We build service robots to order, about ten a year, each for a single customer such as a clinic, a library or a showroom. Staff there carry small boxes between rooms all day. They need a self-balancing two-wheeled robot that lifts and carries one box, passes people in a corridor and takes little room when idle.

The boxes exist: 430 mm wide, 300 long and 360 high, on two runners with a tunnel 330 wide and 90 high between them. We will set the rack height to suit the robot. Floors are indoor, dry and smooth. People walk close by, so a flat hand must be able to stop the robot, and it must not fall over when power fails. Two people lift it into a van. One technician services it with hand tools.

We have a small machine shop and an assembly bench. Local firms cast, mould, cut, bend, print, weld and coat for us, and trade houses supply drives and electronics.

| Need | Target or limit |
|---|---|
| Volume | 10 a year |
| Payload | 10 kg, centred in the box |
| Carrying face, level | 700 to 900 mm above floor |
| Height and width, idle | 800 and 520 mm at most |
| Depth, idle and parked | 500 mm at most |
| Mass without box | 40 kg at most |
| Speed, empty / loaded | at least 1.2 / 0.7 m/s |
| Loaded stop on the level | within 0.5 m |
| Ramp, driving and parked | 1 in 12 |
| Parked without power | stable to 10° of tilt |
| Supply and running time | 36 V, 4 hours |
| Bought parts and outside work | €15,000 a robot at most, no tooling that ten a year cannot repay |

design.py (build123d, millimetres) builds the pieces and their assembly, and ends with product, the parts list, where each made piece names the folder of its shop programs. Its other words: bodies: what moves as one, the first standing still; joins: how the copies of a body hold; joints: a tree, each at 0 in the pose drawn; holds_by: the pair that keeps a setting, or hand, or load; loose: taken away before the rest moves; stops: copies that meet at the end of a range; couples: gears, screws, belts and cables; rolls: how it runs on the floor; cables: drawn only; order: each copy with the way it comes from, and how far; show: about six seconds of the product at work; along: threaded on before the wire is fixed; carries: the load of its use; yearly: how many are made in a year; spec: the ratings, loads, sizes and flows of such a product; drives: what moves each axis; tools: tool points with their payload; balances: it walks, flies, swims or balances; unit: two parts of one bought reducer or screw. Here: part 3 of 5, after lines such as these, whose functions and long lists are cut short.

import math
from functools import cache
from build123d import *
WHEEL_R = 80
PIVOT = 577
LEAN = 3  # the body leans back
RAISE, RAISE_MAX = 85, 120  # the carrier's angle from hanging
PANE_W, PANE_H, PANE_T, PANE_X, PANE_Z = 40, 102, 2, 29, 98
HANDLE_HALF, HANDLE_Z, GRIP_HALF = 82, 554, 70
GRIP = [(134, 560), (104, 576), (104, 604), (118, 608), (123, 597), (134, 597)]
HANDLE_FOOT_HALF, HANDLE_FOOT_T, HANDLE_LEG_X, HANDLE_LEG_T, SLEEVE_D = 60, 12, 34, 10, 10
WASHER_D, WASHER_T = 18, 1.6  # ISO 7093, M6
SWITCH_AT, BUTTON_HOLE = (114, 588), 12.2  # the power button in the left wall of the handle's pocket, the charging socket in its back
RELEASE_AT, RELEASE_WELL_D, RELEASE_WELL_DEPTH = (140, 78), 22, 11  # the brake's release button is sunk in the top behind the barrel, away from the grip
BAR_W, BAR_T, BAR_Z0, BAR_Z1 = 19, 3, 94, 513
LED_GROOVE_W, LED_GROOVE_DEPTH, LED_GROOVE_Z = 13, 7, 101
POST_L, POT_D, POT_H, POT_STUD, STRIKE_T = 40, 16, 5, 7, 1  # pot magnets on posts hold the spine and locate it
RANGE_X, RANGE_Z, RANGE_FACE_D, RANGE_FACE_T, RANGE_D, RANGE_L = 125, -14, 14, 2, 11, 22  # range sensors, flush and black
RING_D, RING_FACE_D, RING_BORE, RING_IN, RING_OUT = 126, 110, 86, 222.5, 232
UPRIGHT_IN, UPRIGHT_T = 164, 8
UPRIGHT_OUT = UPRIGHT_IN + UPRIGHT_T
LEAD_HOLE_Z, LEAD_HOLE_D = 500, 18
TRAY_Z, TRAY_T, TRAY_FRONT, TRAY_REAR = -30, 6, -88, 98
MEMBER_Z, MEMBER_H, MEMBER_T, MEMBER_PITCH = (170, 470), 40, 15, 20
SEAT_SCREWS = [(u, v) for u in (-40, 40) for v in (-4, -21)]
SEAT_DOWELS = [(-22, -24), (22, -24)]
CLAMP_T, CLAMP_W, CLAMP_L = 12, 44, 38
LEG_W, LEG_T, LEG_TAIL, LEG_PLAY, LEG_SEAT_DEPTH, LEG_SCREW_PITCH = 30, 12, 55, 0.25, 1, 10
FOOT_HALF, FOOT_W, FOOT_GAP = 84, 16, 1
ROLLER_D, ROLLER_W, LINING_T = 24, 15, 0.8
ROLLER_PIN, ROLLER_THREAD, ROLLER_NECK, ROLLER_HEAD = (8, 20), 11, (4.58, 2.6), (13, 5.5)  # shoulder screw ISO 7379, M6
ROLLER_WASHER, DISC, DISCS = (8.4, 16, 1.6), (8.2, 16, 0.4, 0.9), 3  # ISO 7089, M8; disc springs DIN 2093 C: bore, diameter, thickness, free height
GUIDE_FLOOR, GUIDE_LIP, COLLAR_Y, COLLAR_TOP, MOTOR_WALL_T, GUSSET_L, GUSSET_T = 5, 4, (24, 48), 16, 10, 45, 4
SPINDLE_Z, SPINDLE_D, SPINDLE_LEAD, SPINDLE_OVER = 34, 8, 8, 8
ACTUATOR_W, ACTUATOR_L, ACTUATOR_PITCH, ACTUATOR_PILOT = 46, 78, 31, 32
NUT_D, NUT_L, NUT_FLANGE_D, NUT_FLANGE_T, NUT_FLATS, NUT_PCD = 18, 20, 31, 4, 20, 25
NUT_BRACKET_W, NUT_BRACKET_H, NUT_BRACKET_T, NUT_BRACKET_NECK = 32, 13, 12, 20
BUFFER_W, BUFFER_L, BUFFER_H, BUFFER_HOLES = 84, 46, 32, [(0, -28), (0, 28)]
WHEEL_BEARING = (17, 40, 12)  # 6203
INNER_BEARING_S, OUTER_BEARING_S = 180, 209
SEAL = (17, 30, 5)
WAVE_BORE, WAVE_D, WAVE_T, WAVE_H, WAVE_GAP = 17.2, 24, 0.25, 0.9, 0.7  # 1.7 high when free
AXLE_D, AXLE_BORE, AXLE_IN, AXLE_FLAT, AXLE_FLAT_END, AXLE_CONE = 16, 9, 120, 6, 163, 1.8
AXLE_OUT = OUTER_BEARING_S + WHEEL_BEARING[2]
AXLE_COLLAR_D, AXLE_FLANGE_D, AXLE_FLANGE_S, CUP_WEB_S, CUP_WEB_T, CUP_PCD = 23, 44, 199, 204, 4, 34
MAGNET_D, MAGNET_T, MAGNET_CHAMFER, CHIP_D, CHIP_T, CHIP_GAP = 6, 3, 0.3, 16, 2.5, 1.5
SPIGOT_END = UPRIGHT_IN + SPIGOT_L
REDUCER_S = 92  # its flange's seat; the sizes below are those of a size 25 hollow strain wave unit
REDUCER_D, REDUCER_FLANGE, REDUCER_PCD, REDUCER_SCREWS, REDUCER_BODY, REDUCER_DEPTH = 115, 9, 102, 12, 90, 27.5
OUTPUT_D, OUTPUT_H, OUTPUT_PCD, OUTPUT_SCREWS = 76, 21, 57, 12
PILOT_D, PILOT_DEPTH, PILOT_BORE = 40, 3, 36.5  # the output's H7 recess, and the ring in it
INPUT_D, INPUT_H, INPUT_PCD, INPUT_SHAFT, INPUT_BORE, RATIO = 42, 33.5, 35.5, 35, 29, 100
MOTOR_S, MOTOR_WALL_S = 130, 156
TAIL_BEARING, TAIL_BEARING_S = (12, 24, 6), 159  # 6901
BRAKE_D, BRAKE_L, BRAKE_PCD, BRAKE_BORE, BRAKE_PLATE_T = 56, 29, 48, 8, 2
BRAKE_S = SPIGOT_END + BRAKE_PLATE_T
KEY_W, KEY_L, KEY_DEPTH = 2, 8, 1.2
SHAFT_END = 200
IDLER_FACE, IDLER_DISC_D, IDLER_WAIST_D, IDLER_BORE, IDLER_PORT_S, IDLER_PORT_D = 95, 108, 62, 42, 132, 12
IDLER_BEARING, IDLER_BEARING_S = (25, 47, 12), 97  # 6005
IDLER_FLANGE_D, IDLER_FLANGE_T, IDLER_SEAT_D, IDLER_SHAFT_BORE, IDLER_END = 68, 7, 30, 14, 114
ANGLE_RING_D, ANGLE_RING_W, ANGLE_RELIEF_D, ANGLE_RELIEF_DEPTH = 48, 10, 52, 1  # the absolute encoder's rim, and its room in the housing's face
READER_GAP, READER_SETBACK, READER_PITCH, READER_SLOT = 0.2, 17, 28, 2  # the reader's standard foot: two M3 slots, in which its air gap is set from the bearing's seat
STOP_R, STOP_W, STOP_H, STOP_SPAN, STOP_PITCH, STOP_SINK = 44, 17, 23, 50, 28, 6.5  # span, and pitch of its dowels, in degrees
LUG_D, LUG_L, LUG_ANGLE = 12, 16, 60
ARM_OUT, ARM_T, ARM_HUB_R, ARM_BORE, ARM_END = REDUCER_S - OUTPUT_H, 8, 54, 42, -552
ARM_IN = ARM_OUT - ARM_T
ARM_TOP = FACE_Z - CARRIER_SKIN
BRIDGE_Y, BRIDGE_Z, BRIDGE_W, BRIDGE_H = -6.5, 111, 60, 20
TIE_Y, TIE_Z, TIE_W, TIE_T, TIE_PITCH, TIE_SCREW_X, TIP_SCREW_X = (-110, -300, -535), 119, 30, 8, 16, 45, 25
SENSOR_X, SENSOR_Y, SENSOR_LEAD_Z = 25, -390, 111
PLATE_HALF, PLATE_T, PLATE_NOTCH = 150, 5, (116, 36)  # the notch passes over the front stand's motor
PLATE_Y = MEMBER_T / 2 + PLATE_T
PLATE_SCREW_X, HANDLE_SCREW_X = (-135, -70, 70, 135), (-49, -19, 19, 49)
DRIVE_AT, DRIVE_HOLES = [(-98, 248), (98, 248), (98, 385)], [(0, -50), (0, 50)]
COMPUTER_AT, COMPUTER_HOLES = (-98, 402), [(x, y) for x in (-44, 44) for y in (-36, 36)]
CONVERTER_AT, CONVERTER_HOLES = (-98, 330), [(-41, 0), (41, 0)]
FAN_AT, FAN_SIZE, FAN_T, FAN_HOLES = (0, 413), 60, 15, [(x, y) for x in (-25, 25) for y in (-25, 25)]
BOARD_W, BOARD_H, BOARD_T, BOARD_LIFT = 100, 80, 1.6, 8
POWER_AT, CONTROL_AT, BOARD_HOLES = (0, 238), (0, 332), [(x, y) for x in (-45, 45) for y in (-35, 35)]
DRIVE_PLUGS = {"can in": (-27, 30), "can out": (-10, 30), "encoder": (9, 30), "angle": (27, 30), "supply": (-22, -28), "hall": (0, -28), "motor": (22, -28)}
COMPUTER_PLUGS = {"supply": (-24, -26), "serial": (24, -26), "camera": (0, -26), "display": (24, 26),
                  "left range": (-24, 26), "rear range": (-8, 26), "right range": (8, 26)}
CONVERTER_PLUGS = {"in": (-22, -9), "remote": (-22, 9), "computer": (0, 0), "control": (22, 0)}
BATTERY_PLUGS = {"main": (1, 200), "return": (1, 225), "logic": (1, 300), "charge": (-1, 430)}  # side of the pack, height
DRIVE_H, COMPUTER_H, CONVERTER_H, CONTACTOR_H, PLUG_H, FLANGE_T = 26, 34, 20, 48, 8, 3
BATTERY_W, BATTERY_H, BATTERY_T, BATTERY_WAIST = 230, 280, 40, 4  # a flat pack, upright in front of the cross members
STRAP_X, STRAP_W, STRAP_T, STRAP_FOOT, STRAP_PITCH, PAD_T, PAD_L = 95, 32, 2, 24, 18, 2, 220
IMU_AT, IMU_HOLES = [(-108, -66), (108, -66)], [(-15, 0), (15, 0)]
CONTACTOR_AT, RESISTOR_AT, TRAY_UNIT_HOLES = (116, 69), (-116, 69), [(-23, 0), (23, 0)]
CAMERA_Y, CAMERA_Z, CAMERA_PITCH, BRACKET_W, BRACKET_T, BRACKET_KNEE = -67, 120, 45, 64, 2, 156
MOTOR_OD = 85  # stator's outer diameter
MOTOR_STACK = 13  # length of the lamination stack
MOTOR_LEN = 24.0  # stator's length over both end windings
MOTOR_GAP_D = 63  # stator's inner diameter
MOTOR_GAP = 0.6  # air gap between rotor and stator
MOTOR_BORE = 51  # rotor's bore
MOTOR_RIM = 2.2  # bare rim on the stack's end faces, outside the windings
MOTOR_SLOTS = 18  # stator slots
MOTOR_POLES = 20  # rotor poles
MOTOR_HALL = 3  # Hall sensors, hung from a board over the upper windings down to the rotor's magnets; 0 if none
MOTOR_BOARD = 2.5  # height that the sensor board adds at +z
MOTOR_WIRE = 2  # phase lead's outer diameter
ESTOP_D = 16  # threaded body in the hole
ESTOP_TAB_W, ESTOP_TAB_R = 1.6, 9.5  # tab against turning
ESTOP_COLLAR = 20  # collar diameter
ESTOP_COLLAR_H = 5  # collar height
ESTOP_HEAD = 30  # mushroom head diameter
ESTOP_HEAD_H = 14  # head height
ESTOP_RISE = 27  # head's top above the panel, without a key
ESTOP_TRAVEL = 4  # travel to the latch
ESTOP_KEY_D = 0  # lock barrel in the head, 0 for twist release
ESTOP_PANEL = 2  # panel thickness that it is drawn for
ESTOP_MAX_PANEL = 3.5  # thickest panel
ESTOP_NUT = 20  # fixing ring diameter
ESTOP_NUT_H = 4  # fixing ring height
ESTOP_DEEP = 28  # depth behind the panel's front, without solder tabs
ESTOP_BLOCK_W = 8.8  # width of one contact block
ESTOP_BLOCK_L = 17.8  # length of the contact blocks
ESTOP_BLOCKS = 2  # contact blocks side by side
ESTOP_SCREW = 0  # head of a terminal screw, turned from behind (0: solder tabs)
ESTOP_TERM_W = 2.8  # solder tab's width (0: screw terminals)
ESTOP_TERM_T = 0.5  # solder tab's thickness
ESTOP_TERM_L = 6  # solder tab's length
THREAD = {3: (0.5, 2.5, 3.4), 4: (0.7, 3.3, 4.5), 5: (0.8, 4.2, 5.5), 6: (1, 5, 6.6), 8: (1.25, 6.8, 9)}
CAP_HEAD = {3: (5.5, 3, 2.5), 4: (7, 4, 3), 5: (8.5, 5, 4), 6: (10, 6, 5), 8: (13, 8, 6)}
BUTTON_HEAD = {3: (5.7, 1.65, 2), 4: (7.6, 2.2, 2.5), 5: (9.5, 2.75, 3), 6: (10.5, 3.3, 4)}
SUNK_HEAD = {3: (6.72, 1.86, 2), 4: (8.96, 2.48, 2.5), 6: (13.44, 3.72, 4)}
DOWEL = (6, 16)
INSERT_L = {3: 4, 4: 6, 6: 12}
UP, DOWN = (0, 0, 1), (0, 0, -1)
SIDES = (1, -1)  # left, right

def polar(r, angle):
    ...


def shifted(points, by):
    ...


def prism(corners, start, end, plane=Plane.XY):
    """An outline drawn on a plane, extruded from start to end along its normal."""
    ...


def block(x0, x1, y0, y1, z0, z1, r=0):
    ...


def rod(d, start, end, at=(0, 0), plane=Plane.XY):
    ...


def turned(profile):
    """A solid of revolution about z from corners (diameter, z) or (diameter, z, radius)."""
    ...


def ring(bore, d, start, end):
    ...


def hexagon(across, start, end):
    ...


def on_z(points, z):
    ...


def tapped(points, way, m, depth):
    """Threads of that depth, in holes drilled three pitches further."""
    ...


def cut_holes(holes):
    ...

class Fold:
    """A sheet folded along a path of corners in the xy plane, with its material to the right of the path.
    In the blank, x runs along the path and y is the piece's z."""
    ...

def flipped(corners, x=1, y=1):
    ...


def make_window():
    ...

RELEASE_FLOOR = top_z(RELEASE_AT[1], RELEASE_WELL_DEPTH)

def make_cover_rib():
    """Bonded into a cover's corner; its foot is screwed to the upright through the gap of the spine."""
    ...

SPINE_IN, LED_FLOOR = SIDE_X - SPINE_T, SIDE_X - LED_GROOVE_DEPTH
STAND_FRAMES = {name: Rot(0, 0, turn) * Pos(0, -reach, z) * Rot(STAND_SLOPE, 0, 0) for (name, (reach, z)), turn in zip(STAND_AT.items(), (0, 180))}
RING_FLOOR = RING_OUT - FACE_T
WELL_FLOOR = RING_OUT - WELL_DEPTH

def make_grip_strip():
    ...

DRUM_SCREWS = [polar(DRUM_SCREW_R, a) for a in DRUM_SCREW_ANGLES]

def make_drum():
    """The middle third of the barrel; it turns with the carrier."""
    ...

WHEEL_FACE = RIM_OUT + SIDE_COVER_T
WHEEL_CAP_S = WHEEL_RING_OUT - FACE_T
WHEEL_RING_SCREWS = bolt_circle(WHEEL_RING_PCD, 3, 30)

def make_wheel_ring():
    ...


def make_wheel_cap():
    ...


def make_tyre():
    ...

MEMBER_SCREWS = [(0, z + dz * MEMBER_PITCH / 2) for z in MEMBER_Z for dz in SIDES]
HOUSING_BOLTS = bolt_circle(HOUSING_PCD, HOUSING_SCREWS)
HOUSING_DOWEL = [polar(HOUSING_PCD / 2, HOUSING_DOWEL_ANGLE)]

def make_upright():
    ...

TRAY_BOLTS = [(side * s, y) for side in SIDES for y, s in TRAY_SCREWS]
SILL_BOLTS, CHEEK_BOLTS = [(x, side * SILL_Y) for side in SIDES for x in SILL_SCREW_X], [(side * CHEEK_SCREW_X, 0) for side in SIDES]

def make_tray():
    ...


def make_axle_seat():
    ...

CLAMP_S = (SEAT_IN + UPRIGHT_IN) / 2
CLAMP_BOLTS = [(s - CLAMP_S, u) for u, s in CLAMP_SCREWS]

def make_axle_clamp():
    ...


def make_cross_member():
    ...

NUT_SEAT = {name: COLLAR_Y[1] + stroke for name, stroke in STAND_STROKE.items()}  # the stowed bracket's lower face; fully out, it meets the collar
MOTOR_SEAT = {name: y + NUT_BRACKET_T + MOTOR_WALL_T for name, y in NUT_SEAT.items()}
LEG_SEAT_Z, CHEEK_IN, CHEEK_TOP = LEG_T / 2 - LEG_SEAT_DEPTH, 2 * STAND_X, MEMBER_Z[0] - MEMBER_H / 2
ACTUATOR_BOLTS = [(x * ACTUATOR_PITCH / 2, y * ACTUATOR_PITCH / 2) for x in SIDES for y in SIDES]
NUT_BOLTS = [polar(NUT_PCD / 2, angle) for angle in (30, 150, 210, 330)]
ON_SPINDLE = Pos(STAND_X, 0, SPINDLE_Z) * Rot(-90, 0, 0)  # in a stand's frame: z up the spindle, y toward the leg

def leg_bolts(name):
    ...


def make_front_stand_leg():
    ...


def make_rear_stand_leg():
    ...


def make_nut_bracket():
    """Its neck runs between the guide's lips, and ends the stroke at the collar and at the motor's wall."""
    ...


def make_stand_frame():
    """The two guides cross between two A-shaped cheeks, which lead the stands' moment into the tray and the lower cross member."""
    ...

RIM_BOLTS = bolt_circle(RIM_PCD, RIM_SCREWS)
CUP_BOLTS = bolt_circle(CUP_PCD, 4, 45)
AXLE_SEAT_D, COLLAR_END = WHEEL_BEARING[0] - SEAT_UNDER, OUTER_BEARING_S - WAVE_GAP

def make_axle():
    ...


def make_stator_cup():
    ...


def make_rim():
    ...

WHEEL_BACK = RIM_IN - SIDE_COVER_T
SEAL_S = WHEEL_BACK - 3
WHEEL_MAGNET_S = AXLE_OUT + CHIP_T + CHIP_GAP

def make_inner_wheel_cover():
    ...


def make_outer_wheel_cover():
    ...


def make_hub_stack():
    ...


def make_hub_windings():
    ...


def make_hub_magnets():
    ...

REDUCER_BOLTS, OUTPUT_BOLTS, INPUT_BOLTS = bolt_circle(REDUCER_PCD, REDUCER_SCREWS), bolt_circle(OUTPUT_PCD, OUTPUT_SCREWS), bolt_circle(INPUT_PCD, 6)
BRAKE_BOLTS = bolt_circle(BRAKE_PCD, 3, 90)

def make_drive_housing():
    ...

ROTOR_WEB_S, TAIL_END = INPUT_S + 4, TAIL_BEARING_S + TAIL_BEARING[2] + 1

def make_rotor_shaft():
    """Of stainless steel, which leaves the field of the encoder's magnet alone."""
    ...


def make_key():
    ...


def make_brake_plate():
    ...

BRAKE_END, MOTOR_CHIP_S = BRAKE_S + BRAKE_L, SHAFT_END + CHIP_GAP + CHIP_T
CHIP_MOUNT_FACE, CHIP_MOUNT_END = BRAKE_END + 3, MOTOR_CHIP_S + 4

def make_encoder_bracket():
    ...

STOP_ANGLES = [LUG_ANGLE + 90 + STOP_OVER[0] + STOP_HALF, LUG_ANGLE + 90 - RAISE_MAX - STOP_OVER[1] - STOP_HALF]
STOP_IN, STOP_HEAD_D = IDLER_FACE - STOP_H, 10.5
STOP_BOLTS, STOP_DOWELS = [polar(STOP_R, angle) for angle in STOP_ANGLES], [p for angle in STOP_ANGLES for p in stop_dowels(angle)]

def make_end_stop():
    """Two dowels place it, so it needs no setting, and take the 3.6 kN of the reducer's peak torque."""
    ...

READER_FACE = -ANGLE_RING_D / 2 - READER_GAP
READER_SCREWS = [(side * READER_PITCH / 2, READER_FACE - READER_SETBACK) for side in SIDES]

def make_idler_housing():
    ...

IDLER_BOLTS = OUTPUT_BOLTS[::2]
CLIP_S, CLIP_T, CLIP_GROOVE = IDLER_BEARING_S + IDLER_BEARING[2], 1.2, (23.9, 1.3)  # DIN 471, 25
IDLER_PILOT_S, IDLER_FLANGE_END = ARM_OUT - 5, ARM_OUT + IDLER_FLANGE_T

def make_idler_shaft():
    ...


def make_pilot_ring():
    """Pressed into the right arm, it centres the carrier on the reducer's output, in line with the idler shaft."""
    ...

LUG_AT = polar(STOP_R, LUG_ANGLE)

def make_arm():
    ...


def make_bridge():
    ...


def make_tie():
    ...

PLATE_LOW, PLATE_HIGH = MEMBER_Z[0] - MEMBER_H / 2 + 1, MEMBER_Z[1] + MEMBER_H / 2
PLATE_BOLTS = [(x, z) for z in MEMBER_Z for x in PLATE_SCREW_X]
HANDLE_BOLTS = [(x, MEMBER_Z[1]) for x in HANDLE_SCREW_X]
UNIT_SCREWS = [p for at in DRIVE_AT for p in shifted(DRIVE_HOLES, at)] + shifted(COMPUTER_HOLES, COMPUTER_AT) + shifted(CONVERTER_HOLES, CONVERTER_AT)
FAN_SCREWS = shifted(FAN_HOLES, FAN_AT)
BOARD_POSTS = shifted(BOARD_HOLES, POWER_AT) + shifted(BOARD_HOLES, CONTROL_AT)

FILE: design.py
PLATE_HOLES = tapped(on_z(UNIT_SCREWS + FAN_SCREWS, 0), DOWN, 4, PLATE_T + 2) + tapped(on_z(BOARD_POSTS, 0), DOWN, 3, PLATE_T + 2)


def plate_outline():
    with BuildSketch() as plate:
        with Locations((0, (PLATE_LOW + PLATE_HIGH) / 2)):
            RectangleRounded(2 * PLATE_HALF, PLATE_HIGH - PLATE_LOW, 6)
        with Locations((0, PLATE_LOW)):
            RectangleRounded(PLATE_NOTCH[0], 2 * PLATE_NOTCH[1], 6, mode=Mode.SUBTRACT)
        for rise in range(-22, 23, 11):  # grille of the fan
            with Locations((FAN_AT[0], FAN_AT[1] + rise)):
                SlotOverall(2 * round(math.sqrt((FAN_SIZE / 2 - 2) ** 2 - rise**2)), 6, mode=Mode.SUBTRACT)
        with Locations(*PLATE_BOLTS):
            Circle(THREAD[5][2] / 2, mode=Mode.SUBTRACT)
        with Locations(*HANDLE_BOLTS):
            Circle(THREAD[6][2] / 2, mode=Mode.SUBTRACT)
    return plate.sketch


def make_electronics_plate():
    with BuildPart() as plate:
        add(prism(plate_outline(), -PLATE_T, 0))
        cut_holes(PLATE_HOLES)
    return plate.part


def make_board():
    with BuildPart() as board:
        with BuildSketch():
            RectangleRounded(BOARD_W, BOARD_H, 3)
            with Locations(*BOARD_HOLES):
                Circle(1.6, mode=Mode.SUBTRACT)
        extrude(amount=BOARD_T)
    return board.part


def make_power_board():
    return make_board()


def make_control_board():
    return make_board()


BATTERY_Z, BATTERY_BACK = sum(MEMBER_Z) / 2, -MEMBER_T / 2
BATTERY_FRONT, STRAP_REACH = BATTERY_BACK - BATTERY_T, BATTERY_H / 2 - BATTERY_WAIST
STRAP_HALF = [(BATTERY_BACK, STRAP_REACH + STRAP_FOOT), (BATTERY_BACK, STRAP_REACH), (BATTERY_FRONT - PAD_T, STRAP_REACH)]
STRAP_FOLD = Fold(shifted(STRAP_HALF + flipped(STRAP_HALF, y=-1)[::-1], (0, BATTERY_Z)), [STRAP_T] * 4, STRAP_T, 0.38)
BRACKET_SCREW_X = HANDLE_SCREW_X[1:3]
BRACKET_FOLD = Fold([(-MEMBER_T / 2, MEMBER_Z[0] + 8), (-MEMBER_T / 2, BRACKET_KNEE), (CAMERA_Y + BRACKET_T, BRACKET_KNEE),
    (CAMERA_Y + BRACKET_T, CAMERA_Z - 12)], [BRACKET_T] * 2, BRACKET_T, 0.38)


def strip_blank(fold, width, holes):
    """holes: (flat, point on the path, place across, diameter)"""
    with BuildSketch() as blank:
        RectangleRounded(fold.length, width, 3, align=(Align.MIN, Align.CENTER))
        for flat, point, across, d in holes:
            with Locations((fold.along(flat, point), across)):
                Circle(d / 2, mode=Mode.SUBTRACT)
    return blank.sketch


def strap_blank():
    return strip_blank(STRAP_FOLD, STRAP_W, [(flat, (0, z), side * STRAP_PITCH / 2, THREAD[5][2] + 0.5) for flat, z in zip((4, 0), MEMBER_Z)
        for side in SIDES])


def bracket_blank():
    return strip_blank(BRACKET_FOLD, BRACKET_W, [(0, (0, MEMBER_Z[0]), x, THREAD[6][2])
        for x in BRACKET_SCREW_X] + [(2, (0, CAMERA_Z), side * CAMERA_PITCH / 2, THREAD[3][2]) for side in SIDES])


def make_battery_strap():
    with BuildPart() as strap:
        add(STRAP_FOLD.solid(strap_blank()))
    return strap.part


def make_camera_bracket():
    with BuildPart() as bracket:
        add(BRACKET_FOLD.solid(bracket_blank()))
    return bracket.part


def make_battery_pad():
    """Cut from 3 mm foam, which the strap squeezes."""
    with BuildPart() as pad:
        add(centred(STRAP_W, PAD_L, 0, PAD_T + 1, r=3))
    return pad.part


# ---------------------------------------------------------------- Bought units


def unit(adds, cuts=()):
    with BuildPart() as piece:
        for solid in adds:
            add(solid)
        for solid in cuts:
            add(solid, mode=Mode.SUBTRACT)
    return piece.part


def centred(w, h, start, end, at=(0, 0), r=0):
    return block(at[0] - w / 2, at[0] + w / 2, at[1] - h / 2, at[1] + h / 2, start, end, r)


def plugs(places, top, size=(13, 7)):
    """Keyed sockets with their plugs in."""
    return [solid for at in places for solid in (centred(*size, top - 1, top + PLUG_H, at, 1),
        centred(4, size[1] + 3, top - 1, top + PLUG_H - 2, (at[0], at[1] + 0.5)))]


def screw_holes(places, m):
    return [rod(THREAD[m][2], -1, FLANGE_T + 1, at) for at in places]


def make_reducer_housing():
    half = [(INPUT_SHAFT + 0.9, -REDUCER_DEPTH), (REDUCER_BODY - 1.6, -REDUCER_DEPTH), (REDUCER_BODY, 0.8 - REDUCER_DEPTH), (REDUCER_BODY, 0), (REDUCER_D, 0),
        (REDUCER_D, REDUCER_FLANGE), (REDUCER_BODY, REDUCER_FLANGE)]
    half += [(REDUCER_BODY, OUTPUT_H - 1), (OUTPUT_D + 0.9, OUTPUT_H - 1), (OUTPUT_D + 0.9, 2), (INPUT_SHAFT + 0.9, 2)]
    return unit([turned(half)], [rod(THREAD[4][2], 0, REDUCER_FLANGE, at) for at in REDUCER_BOLTS])


def make_reducer_output():
    return unit([ring(INPUT_SHAFT + 0.9, OUTPUT_D, 2.3, OUTPUT_H)], [rod(PILOT_D, OUTPUT_H - PILOT_DEPTH, OUTPUT_H),
        *[rod(4, OUTPUT_H - 6, OUTPUT_H, at) for at in OUTPUT_BOLTS]])


def make_reducer_input():
    return unit([ring(INPUT_BORE, INPUT_SHAFT, -INPUT_H, OUTPUT_H + 1), ring(INPUT_BORE, INPUT_D, -INPUT_H, -REDUCER_DEPTH - 0.4)],
        [rod(3, -INPUT_H, 4.5 - INPUT_H, at) for at in INPUT_BOLTS])


def make_motor_stack():
    with BuildPart() as stack:
        with Locations((0, 0, MOTOR_STACK / 2)):
            Cylinder(MOTOR_OD / 2, MOTOR_STACK)
            Cylinder(MOTOR_GAP_D / 2, MOTOR_STACK, mode=Mode.SUBTRACT)
        with Locations((0, 0, MOTOR_STACK / 2)):
            with PolarLocations(MOTOR_GAP_D / 2, MOTOR_SLOTS):
                Box(2.4, 1.2, MOTOR_STACK, mode=Mode.SUBTRACT)  # slot mouths between the teeth
    return stack.part


def make_motor_windings():
    tall = (MOTOR_LEN - MOTOR_STACK) / 2
    outer, inner = MOTOR_OD / 2 - MOTOR_RIM, MOTOR_GAP_D / 2 + 1.3
    with BuildPart() as windings:
        for z in (-tall / 2, MOTOR_STACK + tall / 2):
            with Locations((0, 0, z)):
                Cylinder(outer, tall)
                Cylinder(inner, tall, mode=Mode.SUBTRACT)
        ends = windings.edges().filter_by(GeomType.CIRCLE).group_by(Axis.Z)
        chamfer(ends[0] + ends[-1], tall * 0.3)
        for z in (-tall, MOTOR_STACK + tall):
            with Locations((0, 0, z)):
                with PolarLocations((outer + inner) / 2, MOTOR_SLOTS):
                    Box(outer - inner + 2, 0.5 + MOTOR_OD / 150, tall * 1.5, mode=Mode.SUBTRACT)  # between the coils
    return windings.part


def make_motor_rotor():
    outer = MOTOR_GAP_D / 2 - MOTOR_GAP
    with BuildPart() as rotor:
        with Locations((0, 0, MOTOR_STACK / 2)):
            Cylinder(outer, MOTOR_STACK + 4)  # the magnets stand 2 mm out at each end
            Cylinder(MOTOR_BORE / 2, MOTOR_STACK + 4, mode=Mode.SUBTRACT)
            with PolarLocations(outer, MOTOR_POLES):
                Box((outer - MOTOR_BORE / 2) * 1.1, 0.5, MOTOR_STACK + 4, mode=Mode.SUBTRACT)  # between the magnets
    return rotor.part

def make_motor_leads():
    top = (MOTOR_LEN + MOTOR_STACK) / 2
    mid = (MOTOR_OD / 2 - MOTOR_RIM + MOTOR_GAP_D / 2 + 1.3) / 2
    with BuildPart() as leads:
        for k in (-1, 0, 1):
            with Locations(Location((0, 0, 0), (0, 0, 180 + (k + 0.5) * 360 / MOTOR_SLOTS)) * Location((mid, 0, top + 7.5))):
                Cylinder(MOTOR_WIRE / 2, 15)
        if MOTOR_HALL:
            with BuildPart(mode=Mode.ADD):
                with Locations((0, 0, top + 0.6)):
                    Cylinder(mid + 2, 1.2)
                    Cylinder(MOTOR_GAP_D / 2 + 0.4, 1.2, mode=Mode.SUBTRACT)
                    Box(MOTOR_OD, MOTOR_OD, 9, align=(Align.MAX, Align.CENTER, Align.CENTER), mode=Mode.SUBTRACT)
                for k in (-1, 0, 1):  # the sensors reach down beside the magnets' ends, 120 electrical degrees apart
                    with Locations(Location((0, 0, 0), (0, 0, k * 240 / MOTOR_POLES)) * Location((MOTOR_GAP_D / 2 + 0.65, 0, MOTOR_STACK + 0.2))):
                        Box(1, 2.8, top + 0.8 - MOTOR_STACK, align=(Align.CENTER, Align.CENTER, Align.MIN))
                for k in (-2, -1, 0, 1, 2):
                    with Locations((mid, k * 1.4, top + MOTOR_BOARD / 2)):
                        Box(1.2, 1.2, MOTOR_BOARD)  # pads of the five thin sensor leads
    return leads.part


BRAKE_DISC, BRAKE_ARMATURE, BRAKE_GAP, BRAKE_HUB, BRAKE_LEAD = 5, 3, 0.15, 14, 14


def make_brake_body():
    coil = ring(BRAKE_HUB + 1, BRAKE_D, BRAKE_DISC + BRAKE_ARMATURE + BRAKE_GAP, BRAKE_L)
    return unit([coil, *[rod(5.5, 0, 9, at) for at in BRAKE_BOLTS], centred(6, 4, BRAKE_LEAD - 2, BRAKE_LEAD + 2, (0, -BRAKE_D / 2))],
        [rod(3.2, 0, BRAKE_L, at) for at in BRAKE_BOLTS])


def make_brake_armature():
    return unit([ring(BRAKE_HUB + 1, BRAKE_D - 1, BRAKE_DISC, BRAKE_DISC + BRAKE_ARMATURE)], [rod(5.9, 0, 9, at) for at in BRAKE_BOLTS])


def make_brake_disc():
    return unit([ring(BRAKE_BORE, BRAKE_PCD - 7.5, 0, BRAKE_DISC), ring(BRAKE_BORE, BRAKE_HUB, 0, 10)],
        [block(-KEY_W / 2, KEY_W / 2, 0, BRAKE_BORE / 2 + 1, 0, 10)])


CHIP_STUB = 6


def make_encoder_chip():
    return unit([rod(CHIP_D, 0, CHIP_T - 1), centred(6, 5, 0, CHIP_T), rod(AXLE_BORE, -CHIP_STUB, 0)])


READER_LOW, READER_IN, READER_SEAT = READER_FACE - 25, IDLER_FACE - ANGLE_RING_W, IDLER_FACE - 7


def make_angle_ring():
    return unit([ring(IDLER_SEAT_D, ANGLE_RING_D, READER_IN, IDLER_FACE), ring(IDLER_SEAT_D, IDLER_SEAT_D + 8, IDLER_FLANGE_END + 2, IDLER_FACE)])


def make_angle_reader():
    with BuildPart() as reader:
        add(block(-17.5, 17.5, READER_LOW, READER_FACE, READER_IN, IDLER_FACE, 1.5))
        add(rod(7, -READER_LOW - 1, 4 - READER_LOW, (0, IDLER_FACE - 5), Plane.XZ))
        for width, end in ((3.4, IDLER_FACE), (5.8, READER_SEAT)):
            with BuildSketch(Plane.XY.offset(READER_IN)):
                with Locations(*READER_SCREWS):
                    SlotCenterToCenter(READER_SLOT, width, rotation=90)
            extrude(amount=end - READER_IN, mode=Mode.SUBTRACT)
    return reader.part


def make_servo_drive():
    fins = [block(x, x + 2, -18, 20, DRIVE_H - 6, DRIVE_H) for x in range(-31, 31, 6)]
    return unit([centred(76, 110, 0, FLANGE_T, r=4), centred(76, 86, 0, DRIVE_H, r=3), *plugs(DRIVE_PLUGS.values(), DRIVE_H)],
        fins + screw_holes(DRIVE_HOLES, 4))


def make_computer():
    fins = [block(x, x + 3, -16, 16, COMPUTER_H - 10, COMPUTER_H) for x in range(-34, 34, 6)]
    return unit([centred(98, 84, 0, FLANGE_T, r=4), centred(78, 84, 0, COMPUTER_H, r=4), *plugs(COMPUTER_PLUGS.values(), COMPUTER_H)],
        fins + screw_holes(COMPUTER_HOLES, 4))


def make_converter():
    return unit([centred(92, 40, 0, FLANGE_T, r=4), centred(72, 40, 0, CONVERTER_H, r=3), *plugs(CONVERTER_PLUGS.values(), CONVERTER_H)],
        screw_holes(CONVERTER_HOLES, 4))


FAN_LEAD, GUARD_T = (0, 1 - FAN_SIZE / 2), 1.6


def make_fan():
    frame = centred(FAN_SIZE, FAN_SIZE, 0, FAN_T, r=4).cut(rod(FAN_SIZE - 4, 0, FAN_T), *[rod(4.3, 0, FAN_T, at) for at in FAN_HOLES])
    blades = [(Pos(19, 0, 6.5) * Rot(40, 0, 0) * centred(16, 13, -0.5, 0.5)).rotate(Axis.Z, k * 360 / 7) for k in range(7)]
    return unit([frame, rod(26, 1, FAN_T), centred(FAN_SIZE - 2, 4, FAN_T - 2, FAN_T), centred(4, FAN_SIZE - 2, FAN_T - 2, FAN_T), *blades])


def make_fan_guard():
    spokes = [centred(66, 1.6, 0, GUARD_T).rotate(Axis.Z, angle) for angle in (45, -45)]
    return unit([*spokes, *[ring(d - 3, d, 0, GUARD_T) for d in (15, 28, 41, 54)], *[rod(8, 0, GUARD_T, at) for at in FAN_HOLES]], screw_holes(FAN_HOLES, 4))


BATTERY_PLUG_Y = (BATTERY_BACK + BATTERY_FRONT) / 2


def make_battery():
    def case(half, x0, x1):
        return prism([(BATTERY_BACK, BATTERY_Z - half), (BATTERY_BACK, BATTERY_Z + half), (BATTERY_FRONT, BATTERY_Z + half, 6), (BATTERY_FRONT, BATTERY_Z - half, 6)],
            x0, x1, Plane.YZ)

    with BuildPart() as pack:
        add(case(BATTERY_H / 2, -BATTERY_W / 2, BATTERY_W / 2))
        for side in SIDES:  # waists for the straps
            add(case(BATTERY_H, side * STRAP_X - STRAP_W / 2 - 0.5, side * STRAP_X + STRAP_W / 2 + 0.5), mode=Mode.SUBTRACT)
        add(case(STRAP_REACH - 0.3, -BATTERY_W / 2, BATTERY_W / 2))
        for side, z in BATTERY_PLUGS.values():
            add([Plane((0, BATTERY_PLUG_Y, z), (0, 0, 1), (side, 0, 0)) * plug for plug in plugs([(0, 0)], BATTERY_W / 2, (16, 9))])
    return pack.part


CONTACTOR_PLUGS = {"in": (-9, -5), "out": (9, -5), "coil": (0, 10)}


def make_contactor():
    studs = [rod(9, CONTACTOR_H, CONTACTOR_H + PLUG_H, CONTACTOR_PLUGS[name]) for name in ("in", "out")]
    return unit([centred(56, 34, 0, FLANGE_T, r=5), centred(36, 34, 0, CONTACTOR_H, r=5), *studs, *plugs([CONTACTOR_PLUGS["coil"]], CONTACTOR_H, (9, 5))],
        screw_holes(TRAY_UNIT_HOLES, 4))


RESISTOR_H, IMU_H = 16, 11


def make_resistor():
    fins = [block(-18, 18, y, y + 1.5, RESISTOR_H - 3, RESISTOR_H) for y in (-12, -9, 7.5, 10.5)]
    return unit([centred(56, 30, 0, FLANGE_T, r=2), centred(36, 30, 0, RESISTOR_H), *plugs([(0, 0)], RESISTOR_H)], fins + screw_holes(TRAY_UNIT_HOLES, 4))


def make_imu():
    return unit([centred(38, 22, 0, FLANGE_T, r=3), centred(22, 22, 0, IMU_H, r=2), *plugs([(0, 0)], IMU_H, (10, 5))], screw_holes(IMU_HOLES, 3))


CAMERA_W, CAMERA_H = 90, 25


def make_camera():
    lenses = [rod(9, CAMERA_H - 1, CAMERA_H, (x, 0)) for x in (-PANE_X - 7, -PANE_X + 5, PANE_X - 5, PANE_X + 7)]
    return unit([centred(CAMERA_W, CAMERA_H, 0, CAMERA_H, r=8)], lenses + [rod(3, 0, 5, (side * CAMERA_PITCH / 2, 0)) for side in SIDES])


DISPLAY_PLUG, DISPLAY_T = (0, -18), 5


def make_display():
    return unit([rod(RING_FACE_D - 0.3, RING_FLOOR, RING_OUT), rod(RING_BORE - 1, RING_FLOOR - DISPLAY_T, RING_FLOOR),
        centred(14, 8, RING_FLOOR - DISPLAY_T - 6, RING_FLOOR - 1, DISPLAY_PLUG)])


def make_light_strip():
    return unit([block(-5, 5, LED_GROOVE_Z + 3, BAR_Z1 - 5, LED_FLOOR, LED_FLOOR + 0.6),
        *[centred(5, 5, LED_FLOOR, LED_FLOOR + 2.2, (0, BAR_Z0 + 15 + 17 * k)) for k in range(24)]])


LED_SOCKET_L, LED_SOCKET_H = 22, 8


def make_light_socket():
    return unit([centred(16, 16, UPRIGHT_OUT, UPRIGHT_OUT + 1.5, r=2), centred(10, LED_SOCKET_L, UPRIGHT_OUT + 1, UPRIGHT_OUT + LED_SOCKET_H, r=1)])


def make_range_sensor():
    return unit([rod(RANGE_FACE_D, -RANGE_FACE_T, 0), rod(RANGE_D, PLUG_H - RANGE_L, -1), centred(7, 4, -RANGE_L, -1, r=1)])


ACTUATOR_THREAD, ACTUATOR_PLUGS = 8, {"supply": (-9, ACTUATOR_L - 12), "run": (9, ACTUATOR_L - 12)}  # y and z on its outer side
SPINDLE_GRIP = 8


def side_plugs(side, half, places):
    """Plugs at places (y, z) on the face that lies at x = side * half."""
    return [Plane((0, y, z), (0, 0, 1), (side, 0, 0)) * plug for y, z in places for plug in plugs([(0, 0)], half)]


def make_stand_motor():
    """The flange is on z = 0 and the spindle points down; brake, encoder and driver sit behind the motor."""
    with BuildPart() as motor:
        Box(ACTUATOR_W, ACTUATOR_W, ACTUATOR_L, align=(Align.CENTER, Align.CENTER, Align.MIN))
        chamfer(motor.edges().filter_by(Axis.Z), 3)
        add(rod(ACTUATOR_PILOT, -2, 0))
        for plug in side_plugs(1, ACTUATOR_W / 2, ACTUATOR_PLUGS.values()):
            add(plug)
        add([rod(SPINDLE_D + 0.1, -2, SPINDLE_GRIP), *[rod(4, 0, ACTUATOR_THREAD, at) for at in ACTUATOR_BOLTS]], mode=Mode.SUBTRACT)
    return motor.part


def stand_spindle(name):
    end, top = COLLAR_Y[1] - SPINDLE_OVER - MOTOR_SEAT[name], SPINDLE_GRIP - 0.2
    return unit([turned([(0, end), (SPINDLE_D - 1.6, end), (SPINDLE_D, end + 0.8), (SPINDLE_D, top), (0, top)])])


def make_front_stand_spindle():
    return stand_spindle("front")


def make_rear_stand_spindle():
    return stand_spindle("rear")


def make_stand_nut():
    flange = rod(NUT_FLANGE_D, 0, NUT_FLANGE_T) & centred(NUT_FLANGE_D + 1, NUT_FLATS, 0, NUT_FLANGE_T)
    return unit([flange, rod(NUT_D - 0.02, NUT_FLANGE_T - NUT_L, 0)], [rod(SPINDLE_D + 0.1, -NUT_L, NUT_L), *[rod(3, 0, NUT_FLANGE_T, at) for at in NUT_BOLTS]])


BUFFER_PLUGS = {"front": (1, 0), "rear": (-1, -11), "in": (-1, 11)}  # side, y


def make_stand_buffer():
    sockets = [plug for side, y in BUFFER_PLUGS.values() for plug in side_plugs(side, BUFFER_W / 2, [(y, BUFFER_H / 2)])]
    return unit([centred(BUFFER_W, BUFFER_L + 20, 0, FLANGE_T, r=4), centred(BUFFER_W, BUFFER_L, 0, BUFFER_H, r=3), *sockets], screw_holes(BUFFER_HOLES, 4))


# Each roller lies between two linings, which three disc springs press together with 140 N: it drags with 35 N, and so is the parking brake.
ROLLER_WASHER_S = ROLLER_W + 2 * LINING_T
DISC_S = ROLLER_WASHER_S + ROLLER_WASHER[2]
DISC_FITTED = (ROLLER_PIN[1] - DISC_S) / DISCS


def make_roller():
    bore = ROLLER_PIN[0] + 0.1
    return unit([turned([(bore, 0), (ROLLER_D, 0, 1.5), (ROLLER_D, ROLLER_W, 1.5), (bore, ROLLER_W)])])


def make_roller_screw():
    (d, length), (neck, neck_l), (head, head_h) = ROLLER_PIN, ROLLER_NECK, ROLLER_HEAD
    top = length + head_h
    return unit([turned([(0, -ROLLER_THREAD), (4.8, -ROLLER_THREAD), (6, 0.6 - ROLLER_THREAD), (6, -neck_l), (neck, -neck_l), (neck, 0), (d, 0), (d, length),
        (head, length), (head, top - 0.5), (head - 1, top), (0, top)])], [hexagon(4, top - 3.3, top)])


def make_roller_lining():
    return unit([ring(*ROLLER_WASHER[:2], 0, LINING_T)])


def make_roller_washer():
    return unit([ring(*ROLLER_WASHER[:2], 0, ROLLER_WASHER[2])])


def make_disc_spring():
    """At its free height, about its middle."""
    bore, d, t, height = DISC
    return unit([turned([(d, -height / 2), (d, t - height / 2), (bore, height / 2), (bore, height / 2 - t)])])


SENSOR_L, SENSOR_T = 50, 7


def make_box_sensor():
    return unit([centred(30, SENSOR_L, ARM_TOP - SENSOR_T, ARM_TOP, (SENSOR_X, SENSOR_Y), 3)])


def make_estop_body():
    with BuildPart() as body:
        Cylinder(ESTOP_COLLAR / 2, ESTOP_COLLAR_H, align=(Align.CENTER, Align.CENTER, Align.MIN))
        fillet(body.edges().group_by(Axis.Z)[-1], 1.2)
        Cylinder(ESTOP_D / 2, ESTOP_MAX_PANEL + ESTOP_NUT_H + 2, rotation=(180, 0, 0), align=(Align.CENTER, Align.CENTER, Align.MIN))
        add(block(-ESTOP_TAB_W / 2, ESTOP_TAB_W / 2, 0, ESTOP_TAB_R, 0.2 - ESTOP_PANEL, 0))
        with Locations((0, 0, ESTOP_COLLAR_H)):
            Cylinder(0.41 * ESTOP_D + 0.15, 2 * ESTOP_TRAVEL + 2, mode=Mode.SUBTRACT)  # the head's stem slides here
    return body.part


def make_estop_head():
    with BuildPart() as head:
        with Locations((0, 0, ESTOP_RISE - ESTOP_HEAD_H / 2)):
            Cylinder(ESTOP_HEAD / 2, ESTOP_HEAD_H)
        fillet(head.edges().group_by(Axis.Z)[-1], 0.5 * ESTOP_HEAD_H)
        fillet(head.edges().group_by(Axis.Z)[0], 1.5)
        with Locations((0, 0, ESTOP_COLLAR_H - 0.8)):
            Cylinder(0.41 * ESTOP_D, ESTOP_RISE - ESTOP_COLLAR_H - 2, align=(Align.CENTER, Align.CENTER, Align.MIN))
        if ESTOP_KEY_D:
            with Locations((0, 0, ESTOP_RISE - 1)):
                Cylinder(ESTOP_KEY_D / 2, 5, align=(Align.CENTER, Align.CENTER, Align.MIN))
            with Locations((0, 0, ESTOP_RISE + 4)):
                Box(2, 0.55 * ESTOP_KEY_D, 6, mode=Mode.SUBTRACT)  # keyway
        else:
            with BuildSketch(Plane.XY.offset(ESTOP_RISE)):  # arrows that show the way to turn
                for a in (0, 120, 240):
                    SlotArc(CenterArc((0, 0), 0.19 * ESTOP_HEAD, a, 60), 0.035 * ESTOP_HEAD)
                    with Locations(Location((0.19 * ESTOP_HEAD * math.cos(math.radians(a)), 0.19 * ESTOP_HEAD * math.sin(math.radians(a)), 0), (0, 0, a + 30))):
                        RegularPolygon(0.07 * ESTOP_HEAD, 3)
            extrude(amount=-0.7, mode=Mode.SUBTRACT)
    return head.part


def make_estop_nut():
    with BuildPart() as nut:
        with Locations((0, 0, -ESTOP_PANEL - ESTOP_NUT_H / 2)):
            Cylinder(ESTOP_NUT / 2, ESTOP_NUT_H)
            with PolarLocations(ESTOP_NUT / 2, 12):
                Cylinder(0.05 * ESTOP_NUT, ESTOP_NUT_H, mode=Mode.SUBTRACT)
            Cylinder(ESTOP_D / 2, ESTOP_NUT_H, mode=Mode.SUBTRACT)
    return nut.part


def make_estop_contacts():
    top = -ESTOP_MAX_PANEL - ESTOP_NUT_H - 2
    with BuildPart() as contacts:
        with Locations((0, 0, top - 3)):
            Box(ESTOP_COLLAR, ESTOP_COLLAR, 6)  # coupling on the body's end
        fillet(contacts.edges().filter_by(Axis.Z), 2)
        with Locations((0, 0, (top - 6 - ESTOP_DEEP) / 2)):
            with GridLocations(ESTOP_BLOCK_W, 0, ESTOP_BLOCKS, 1):
                Box(ESTOP_BLOCK_W - 0.3, ESTOP_BLOCK_L, ESTOP_DEEP + top - 6)
        if ESTOP_SCREW:
            with GridLocations(ESTOP_BLOCK_W, ESTOP_BLOCK_L, ESTOP_BLOCKS, 2):
                with Locations((0, 0, 8 - ESTOP_DEEP)):
                    Box(4.5, 12, 4.5, mode=Mode.SUBTRACT)  # the wire goes in at the block's end
            with GridLocations(ESTOP_BLOCK_W, ESTOP_BLOCK_L - 10, ESTOP_BLOCKS, 2):
                with Locations((0, 0, -ESTOP_DEEP)):
                    Cylinder(ESTOP_SCREW / 2 + 0.5, 6, mode=Mode.SUBTRACT)
                with Locations((0, 0, 2.2 - ESTOP_DEEP)):
                    Cylinder(ESTOP_SCREW / 2, 2.4)  # terminal screw, sunk
                with Locations((0, 0, 1 - ESTOP_DEEP)):
                    Box(ESTOP_SCREW, 1, 1.6, mode=Mode.SUBTRACT)
        else:
            with Locations((0, 0, -ESTOP_DEEP - ESTOP_TERM_L / 2)):
                with GridLocations(ESTOP_BLOCK_W, ESTOP_BLOCK_L - 1.6 * ESTOP_TERM_W, ESTOP_BLOCKS, 2):
                    Box(ESTOP_TERM_W, ESTOP_TERM_T, ESTOP_TERM_L)
    return contacts.part


BUTTON_DEPTH, JACK_DEPTH = 20, 13


def make_push_button():
    return unit([rod(12, -12, 0), rod(10, -BUTTON_DEPTH, 0), rod(14, 0, 1.5)], [ring(9, 9.4, 0.5, 1.5)])


def make_charge_socket():
    return unit([rod(6.5, -JACK_DEPTH, 0), rod(8, -8, 0), rod(10, 0, 2)], [ring(2.1, 5.6, -7, 2)])


def make_grommet():
    half = [(LEAD_HOLE_D + 4, UPRIGHT_IN - 1.5), (LEAD_HOLE_D + 4, UPRIGHT_IN), (LEAD_HOLE_D, UPRIGHT_IN), (LEAD_HOLE_D, UPRIGHT_OUT),
        (LEAD_HOLE_D + 4, UPRIGHT_OUT), (LEAD_HOLE_D + 4, UPRIGHT_OUT + 1.5)]
    return unit([turned([(LEAD_HOLE_D - 4, UPRIGHT_IN - 1.5), *half, (LEAD_HOLE_D - 4, UPRIGHT_OUT + 1.5)])])


def make_cable_bush():
    return unit([ring(3, IDLER_PORT_D, -9, 0), ring(3, IDLER_PORT_D + 3, 0, 1.5)])


def make_cable_clip():
    top = TIE_Z - TIE_T / 2
    return unit([centred(14, 14, top - 1.5, top, r=1), centred(6, 8, SENSOR_LEAD_Z - 3, top - 1)], [rod(3.2, -7, 7, (0, SENSOR_LEAD_Z), Plane.XZ)])


def make_pot_magnet():
    return unit([rod(POT_D, 0, POT_H), rod(4, -POT_STUD, 0)], [ring(POT_D - 4, POT_D - 3, POT_H - 1, POT_H)])


def make_strike():
    return unit([rod(POT_D, 0, STRIKE_T)])


# ---------------------------------------------------------------- Standard parts


@cache
def cap_screw(m, length):
    d, h, key = CAP_HEAD[m]
    return unit([turned([(0, -length), (0.8 * m, -length), (m, 0.1 * m - length), (m, 0), (d, 0), (d, 0.9 * h), (d - 0.2 * h, h), (0, h)])],
        [hexagon(key, 0.4 * h, h)])


@cache
def button_screw(m, length):
    d, h, key = BUTTON_HEAD[m]
    return unit([turned([(0, -length), (0.8 * m, -length), (m, 0.1 * m - length), (m, 0), (d, 0), (d, 0.15 * h), (0.75 * d, h, 0.4 * h), (0, h)])],
        [hexagon(key, 0.3 * h, h)])


@cache
def sunk_screw(m, length):
    d, h, key = SUNK_HEAD[m]
    return unit([turned([(0, -length), (0.8 * m, -length), (m, 0.1 * m - length), (m, -h), (d, 0), (0, 0)])], [hexagon(key, -0.7 * h, 0)])


@cache
def dowel(d, length):
    return unit([turned([(0, 0), (0.8 * d, 0), (d, 0.1 * d), (d, length - 0.1 * d), (0.8 * d, length), (0, length)])])


@cache
def insert(m):
    return unit([ring(m, m + 1, -INSERT_L[m], 0)])


@cache
def thin_nut(m, across, height):
    return unit([hexagon(across, 0, height)], [rod(m, 0, height)])


@cache
def standoff(m, across, length, stud):
    return unit([hexagon(across, 0, length), rod(m, -stud, 0)], [rod(m, length - stud, length)])


@cache
def inner_ring(size):
    bore, d, width = size
    return unit([ring(bore, bore + 0.32 * (d - bore), 0, width)])


@cache
def outer_ring(size):
    bore, d, width = size
    return unit([ring(bore + 0.32 * (d - bore) + 0.5, d, 0, width)])


def make_sleeve():
    return unit([ring(6.4, SLEEVE_D, 0, HANDLE_FOOT_T)])


def make_washer():
    return unit([ring(6.4, WASHER_D, 0, WASHER_T)])


def make_wave_washer():
    def wave(d):
        half = (WAVE_H - WAVE_T) / 2
        return Edge.make_spline([(*polar(d / 2, angle), half + polar(half, 3 * angle)[0]) for angle in range(0, 360, 10)], periodic=True)

    with BuildPart() as washer:
        extrude(Face.make_surface_from_curves(wave(WAVE_BORE), wave(WAVE_D)), WAVE_T, dir=UP)
    return washer.part


def make_seal():
    bore, d, width = SEAL
    return unit([turned([(bore, 0), (d, 0), (d, width), (d - 3, width), (d - 3, 1.5), (bore + 3, 1.5), (bore + 3, width - 1), (bore, width - 1)])])


def make_magnet():
    with BuildPart() as magnet:
        add(rod(MAGNET_D, 0, MAGNET_T))
        chamfer(magnet.edges().filter_by(GeomType.CIRCLE), MAGNET_CHAMFER)
    return magnet.part


def make_circlip():
    return unit([ring(CLIP_GROOVE[0], CLIP_GROOVE[0] + 6, 0, CLIP_T)], [block(-1.5, 1.5, 0, 20, 0, CLIP_T)])


# ---------------------------------------------------------------- Where the pieces stand

BODY = Location((0, 0, WHEEL_R), (-LEAN, 0, 0))
CARRIER = BODY * Location((0, 0, PIVOT), (90 - RAISE, 0, 0))
ACROSS = {side: Location(Plane((0, 0, 0), (0, side, 0), (side, 0, 0))) for side in SIDES}  # z outward, y up
AXLE = {side: BODY * ACROSS[side] for side in SIDES}
SHOULDER = {side: AXLE[side] * Pos(0, PIVOT) for side in SIDES}
IDLER, DRIVE = SHOULDER[1], SHOULDER[-1]
MOTOR = DRIVE * Location((0, 0, MOTOR_S), (0, 0, 80))  # its leads point down
HUB = CARRIER * ACROSS[1]
PLATE = BODY * Location(Plane((0, PLATE_Y, 0), (-1, 0, 0), (0, 1, 0)))
CAMERA = BODY * Location(Plane((0, CAMERA_Y, CAMERA_Z), (1, 0, 0), (0, -1, 0)))
STOP = IDLER * Pos(0, 0, WELL_FLOOR)
POCKET = BODY * Location(Plane((GRIP_HALF, *SWITCH_AT), (0, 0, 1), (-1, 0, 0)))
RELEASE = BODY * Pos(*RELEASE_AT, RELEASE_FLOOR)
CHARGE = BODY * Location(Plane((0, GRIP[1][0], SWITCH_AT[1]), (1, 0, 0), (0, 1, 0)))
STANDS = {name: BODY * frame for name, frame in STAND_FRAMES.items()}
ACTUATORS = {name: stand * ON_SPINDLE * Pos(0, 0, MOTOR_SEAT[name]) for name, stand in STANDS.items()}
NUTS = {name: stand * ON_SPINDLE * Pos(0, 0, NUT_SEAT[name]) for name, stand in STANDS.items()}
ROLLERS = {(name, side): stand * ACROSS[side] * Pos(0, 0, FOOT_HALF) for name, stand in STANDS.items() for side in SIDES}
PILOT = CARRIER * ACROSS[-1]
OVER = Rot(180, 0, 0)
RIB_TURNS = [Rot(180, 0, 0), Rot(0, 0, 180), Rot(0, 0, 0), Rot(0, 180, 0)]  # front left, front right, rear left, rear right


def spread(frames, points, z, piece, way=1):
    """Copies at points of each frame, at height z, pointing with or against the frame's z."""
    return [frame * Pos(*p, z) * Rot(0 if way > 0 else 180, 0, 0) * piece for frame in frames for p in points]


def both(frames, piece, z=0):
    return spread(frames.values(), [(0, 0)], z, piece)


def on_arms(points, s, piece):
    """Copies on the outer side of both arms, pointing outward."""
    return spread([HUB], points, s, piece) + spread([HUB], points, -s, piece, -1)


if __name__ == "__main__":
    axles, shoulders = AXLE.values(), SHOULDER.values()
    rib, tie, arm, member, drive, imu, chip, magnet = make_cover_rib(), make_tie(), make_arm(), make_cross_member(), make_servo_drive(), make_imu(), make_encoder_chip(), make_magnet()
    pane, strip, clamp, stop = make_window(), make_grip_strip(), make_axle_clamp(), make_end_stop()
    lining, disc = make_roller_lining(), make_disc_spring()
    washer, button, pad, strap, eye = make_washer(), make_push_button(), make_battery_pad(), make_battery_strap(), make_range_sensor()
    assembly = Compound(children=[
        # Frame
        BODY * make_tray(),  # Tray-1
        *both(AXLE, make_axle_seat()),  # Axle seat
        *spread([BODY], TRAY_BOLTS, TRAY_Z - TRAY_T, sunk_screw(6, 16), -1),  # Tray screw
        *both(AXLE, make_upright()),  # Upright
        *spread(axles, SEAT_DOWELS, UPRIGHT_IN - DOWEL[1] / 2, dowel(*DOWEL)),  # Seat dowel
        *spread(axles, SEAT_SCREWS, UPRIGHT_OUT, sunk_screw(6, 20)),  # Seat screw
        *[BODY * Pos(0, 0, z) * member for z in MEMBER_Z],  # Cross member
        *spread(axles, MEMBER_SCREWS, UPRIGHT_OUT, cap_screw(6, 20)),  # Member screw
        *[BODY * Pos(side * CLAMP_S, 0, AXLE_FLAT) * clamp for side in SIDES],  # Axle clamp
        *spread([BODY * Pos(side * CLAMP_S, 0) for side in SIDES], CLAMP_BOLTS, AXLE_FLAT + CLAMP_T, cap_screw(6, 25)),  # Clamp screw
        *spread(axles, [(0, LEAD_HOLE_Z)], 0, make_grommet()),  # Grommet
        # Stands
        BODY * make_stand_frame(),  # Stand frame-1
        *spread([BODY], SILL_BOLTS, TRAY_Z, insert(6), -1),  # Stand base insert
        *spread([BODY], CHEEK_BOLTS, CHEEK_TOP, insert(6)),  # Stand top insert
        *spread([BODY], SILL_BOLTS, TRAY_Z - TRAY_T, sunk_screw(6, 16), -1),  # Stand base screw
        *spread([BODY], CHEEK_BOLTS, CHEEK_TOP + MEMBER_H, cap_screw(6, 50)),  # Stand top screw
        STANDS["front"] * make_front_stand_leg(),  # Front stand leg-1
        STANDS["rear"] * make_rear_stand_leg(),  # Rear stand leg-1
        *both(NUTS, make_nut_bracket()),  # Nut bracket
        *[screw for name, stand in STANDS.items() for screw in spread([stand], leg_bolts(name), -LEG_T / 2, sunk_screw(4, 20), -1)],  # Stand leg screw
        *both(ACTUATORS, make_stand_motor()),  # Stand motor
        ACTUATORS["front"] * make_front_stand_spindle(),  # Front stand spindle-1
        ACTUATORS["rear"] * make_rear_stand_spindle(),  # Rear stand spindle-1
        *both(NUTS, make_stand_nut(), NUT_BRACKET_T),  # Stand nut
        *spread(ACTUATORS.values(), ACTUATOR_BOLTS, -MOTOR_WALL_T, button_screw(4, 16), -1),  # Stand motor screw
        *spread(NUTS.values(), NUT_BOLTS, 0, cap_screw(3, 16), -1),  # Stand nut screw
        *both(ROLLERS, make_roller_screw()),  # Roller screw
        *both(ROLLERS, make_roller(), LINING_T),  # Stand roller
        *[roller * Pos(0, 0, s) * lining for roller in ROLLERS.values() for s in (0, LINING_T + ROLLER_W)],  # Roller lining
        *both(ROLLERS, make_roller_washer(), ROLLER_WASHER_S),  # Roller washer
        *[roller * Pos(0, 0, DISC_S + (k + 0.5) * DISC_FITTED) * Rot(180 * k, 0, 0) * disc for roller in ROLLERS.values() for k in range(DISCS)],  # Roller spring
        BODY * Pos(0, 0, TRAY_Z) * make_stand_buffer(),  # Stand buffer-1
        # Wheels
        *both(AXLE, make_axle()),  # Axle
        *both(AXLE, make_stator_cup()),  # Stator cup
        *spread(axles, CUP_BOLTS, CUP_WEB_S + CUP_WEB_T, sunk_screw(4, 8)),  # Cup screw
        *both(AXLE, make_hub_stack()),  # Hub motor stator
        *both(AXLE, make_hub_windings()),  # Hub motor windings
        *both(AXLE, make_hub_magnets()),  # Hub motor rotor
        *[axle * Pos(0, 0, s) * inner_ring(WHEEL_BEARING) for axle in axles for s in (INNER_BEARING_S, OUTER_BEARING_S)],  # Wheel bearing inner ring
        *[axle * Pos(0, 0, s) * outer_ring(WHEEL_BEARING) for axle in axles for s in (INNER_BEARING_S, OUTER_BEARING_S)],  # Wheel bearing outer ring
        *both(AXLE, make_wave_washer(), COLLAR_END),  # Wave washer
        *both(AXLE, chip, AXLE_OUT),  # Wheel encoder
        *both(AXLE, magnet, WHEEL_MAGNET_S),  # Wheel magnet
        *both(AXLE, make_seal(), SEAL_S),  # Axle seal
        *both(AXLE, make_inner_wheel_cover()),  # Inner wheel cover
        *both(AXLE, make_rim()),  # Rim

        *both(AXLE, make_tyre()),  # Tyre
        *both(AXLE, make_outer_wheel_cover()),  # Outer wheel cover
        *spread(axles, RIM_BOLTS, WHEEL_BACK, sunk_screw(3, 12), -1),  # Inner rim screw
        *spread(axles, RIM_BOLTS, WHEEL_FACE, sunk_screw(3, 12)),  # Outer rim screw
        *both(AXLE, make_wheel_ring()),  # Wheel ring
        *spread(axles, WHEEL_RING_SCREWS, WHEEL_CAP_S, sunk_screw(3, 10)),  # Wheel ring screw
        *both(AXLE, make_wheel_cap()),  # Wheel cap
        # Carrier drive
        DRIVE * make_drive_housing(),  # Drive housing-1
        MOTOR * make_motor_stack(),  # Carrier motor stator-1
        MOTOR * make_motor_windings(),  # Carrier motor windings-1
        MOTOR * make_motor_leads(),  # Carrier motor leads-1
        MOTOR * make_motor_rotor(),  # Carrier motor rotor-1
        IDLER * Pos(0, 0, -REDUCER_S) * make_reducer_housing(),  # Reducer housing-1
        IDLER * Pos(0, 0, -REDUCER_S) * make_reducer_input(),  # Reducer input-1
        HUB * Pos(0, 0, -REDUCER_S) * make_reducer_output(),  # Reducer output-1
        *spread([DRIVE], REDUCER_BOLTS, REDUCER_S - REDUCER_FLANGE, cap_screw(4, 16), -1),  # Reducer screw
        DRIVE * make_rotor_shaft(),  # Rotor shaft-1
        *spread([DRIVE], INPUT_BOLTS, ROTOR_WEB_S, cap_screw(3, 8)),  # Rotor screw
        DRIVE * Pos(0, 0, TAIL_BEARING_S) * inner_ring(TAIL_BEARING),  # Tail bearing inner ring-1
        DRIVE * Pos(0, 0, TAIL_BEARING_S) * outer_ring(TAIL_BEARING),  # Tail bearing outer ring-1
        DRIVE * make_key(),  # Brake key-1
        DRIVE * Pos(0, 0, SHAFT_END - MAGNET_T) * magnet,  # Motor magnet-1
        DRIVE * Pos(0, 0, SPIGOT_END) * make_brake_plate(),  # Brake plate-1
        DRIVE * Pos(0, 0, BRAKE_S) * make_brake_body(),  # Brake body-1
        DRIVE * Pos(0, 0, BRAKE_S) * make_brake_armature(),  # Brake armature-1
        DRIVE * Pos(0, 0, BRAKE_S) * make_brake_disc(),  # Brake disc-1
        DRIVE * make_encoder_bracket(),  # Encoder bracket-1
        DRIVE * Pos(0, 0, MOTOR_CHIP_S) * OVER * chip,  # Motor encoder-1
        *spread([DRIVE], BRAKE_BOLTS, CHIP_MOUNT_FACE, cap_screw(3, 40)),  # Brake screw
        *spread(shoulders, HOUSING_BOLTS, UPRIGHT_OUT, cap_screw(6, 20)),  # Housing screw
        *spread(shoulders, HOUSING_DOWEL, UPRIGHT_IN - DOWEL[1] / 2, dowel(*DOWEL)),  # Housing dowel
        # Idler
        IDLER * make_idler_housing(),  # Idler housing-1
        HUB * make_idler_shaft(),  # Idler shaft-1
        HUB * Pos(0, 0, IDLER_BEARING_S) * inner_ring(IDLER_BEARING),  # Idler bearing inner ring-1
        IDLER * Pos(0, 0, IDLER_BEARING_S) * outer_ring(IDLER_BEARING),  # Idler bearing outer ring-1
        HUB * Pos(0, 0, CLIP_S) * make_circlip(),  # Circlip-1
        HUB * make_angle_ring(),  # Output encoder ring-1
        IDLER * make_angle_reader(),  # Output encoder reader-1
        *spread([IDLER], READER_SCREWS, READER_SEAT, cap_screw(3, 12), -1),  # Reader screw
        *[IDLER * Rot(0, 0, angle - 90) * stop for angle in STOP_ANGLES],  # End stop
        *spread([IDLER], STOP_BOLTS, STOP_IN + STOP_SINK, cap_screw(6, 25), -1),  # End stop screw
        *spread([IDLER], STOP_DOWELS, IDLER_FACE - DOWEL[1] / 2, dowel(*DOWEL)),  # End stop dowel
        HUB * Pos(*LUG_AT, ARM_IN) * dowel(LUG_D, LUG_L),  # Stop pin-1
        IDLER * Pos(0, -IDLER_WAIST_D / 2, IDLER_PORT_S) * Rot(90, 0, 0) * make_cable_bush(),  # Cable bush-1
        # Carrier
        *[HUB * Pos(0, 0, s) * arm for s in (ARM_IN, -ARM_OUT)],  # Arm
        PILOT * make_pilot_ring(),  # Pilot ring-1
        *spread([HUB], OUTPUT_BOLTS, -ARM_IN, cap_screw(4, 12)),  # Output screw
        *spread([HUB], IDLER_BOLTS, ARM_IN, cap_screw(4, 14), -1),  # Idler screw
        HUB * make_drum(),  # Drum-1
        *spread([HUB], DRUM_SCREWS, 4 - ARM_IN, button_screw(4, 10)),  # Drum screw
        CARRIER * Pos(0, BRIDGE_Y, BRIDGE_Z) * make_bridge(),  # Bridge-1
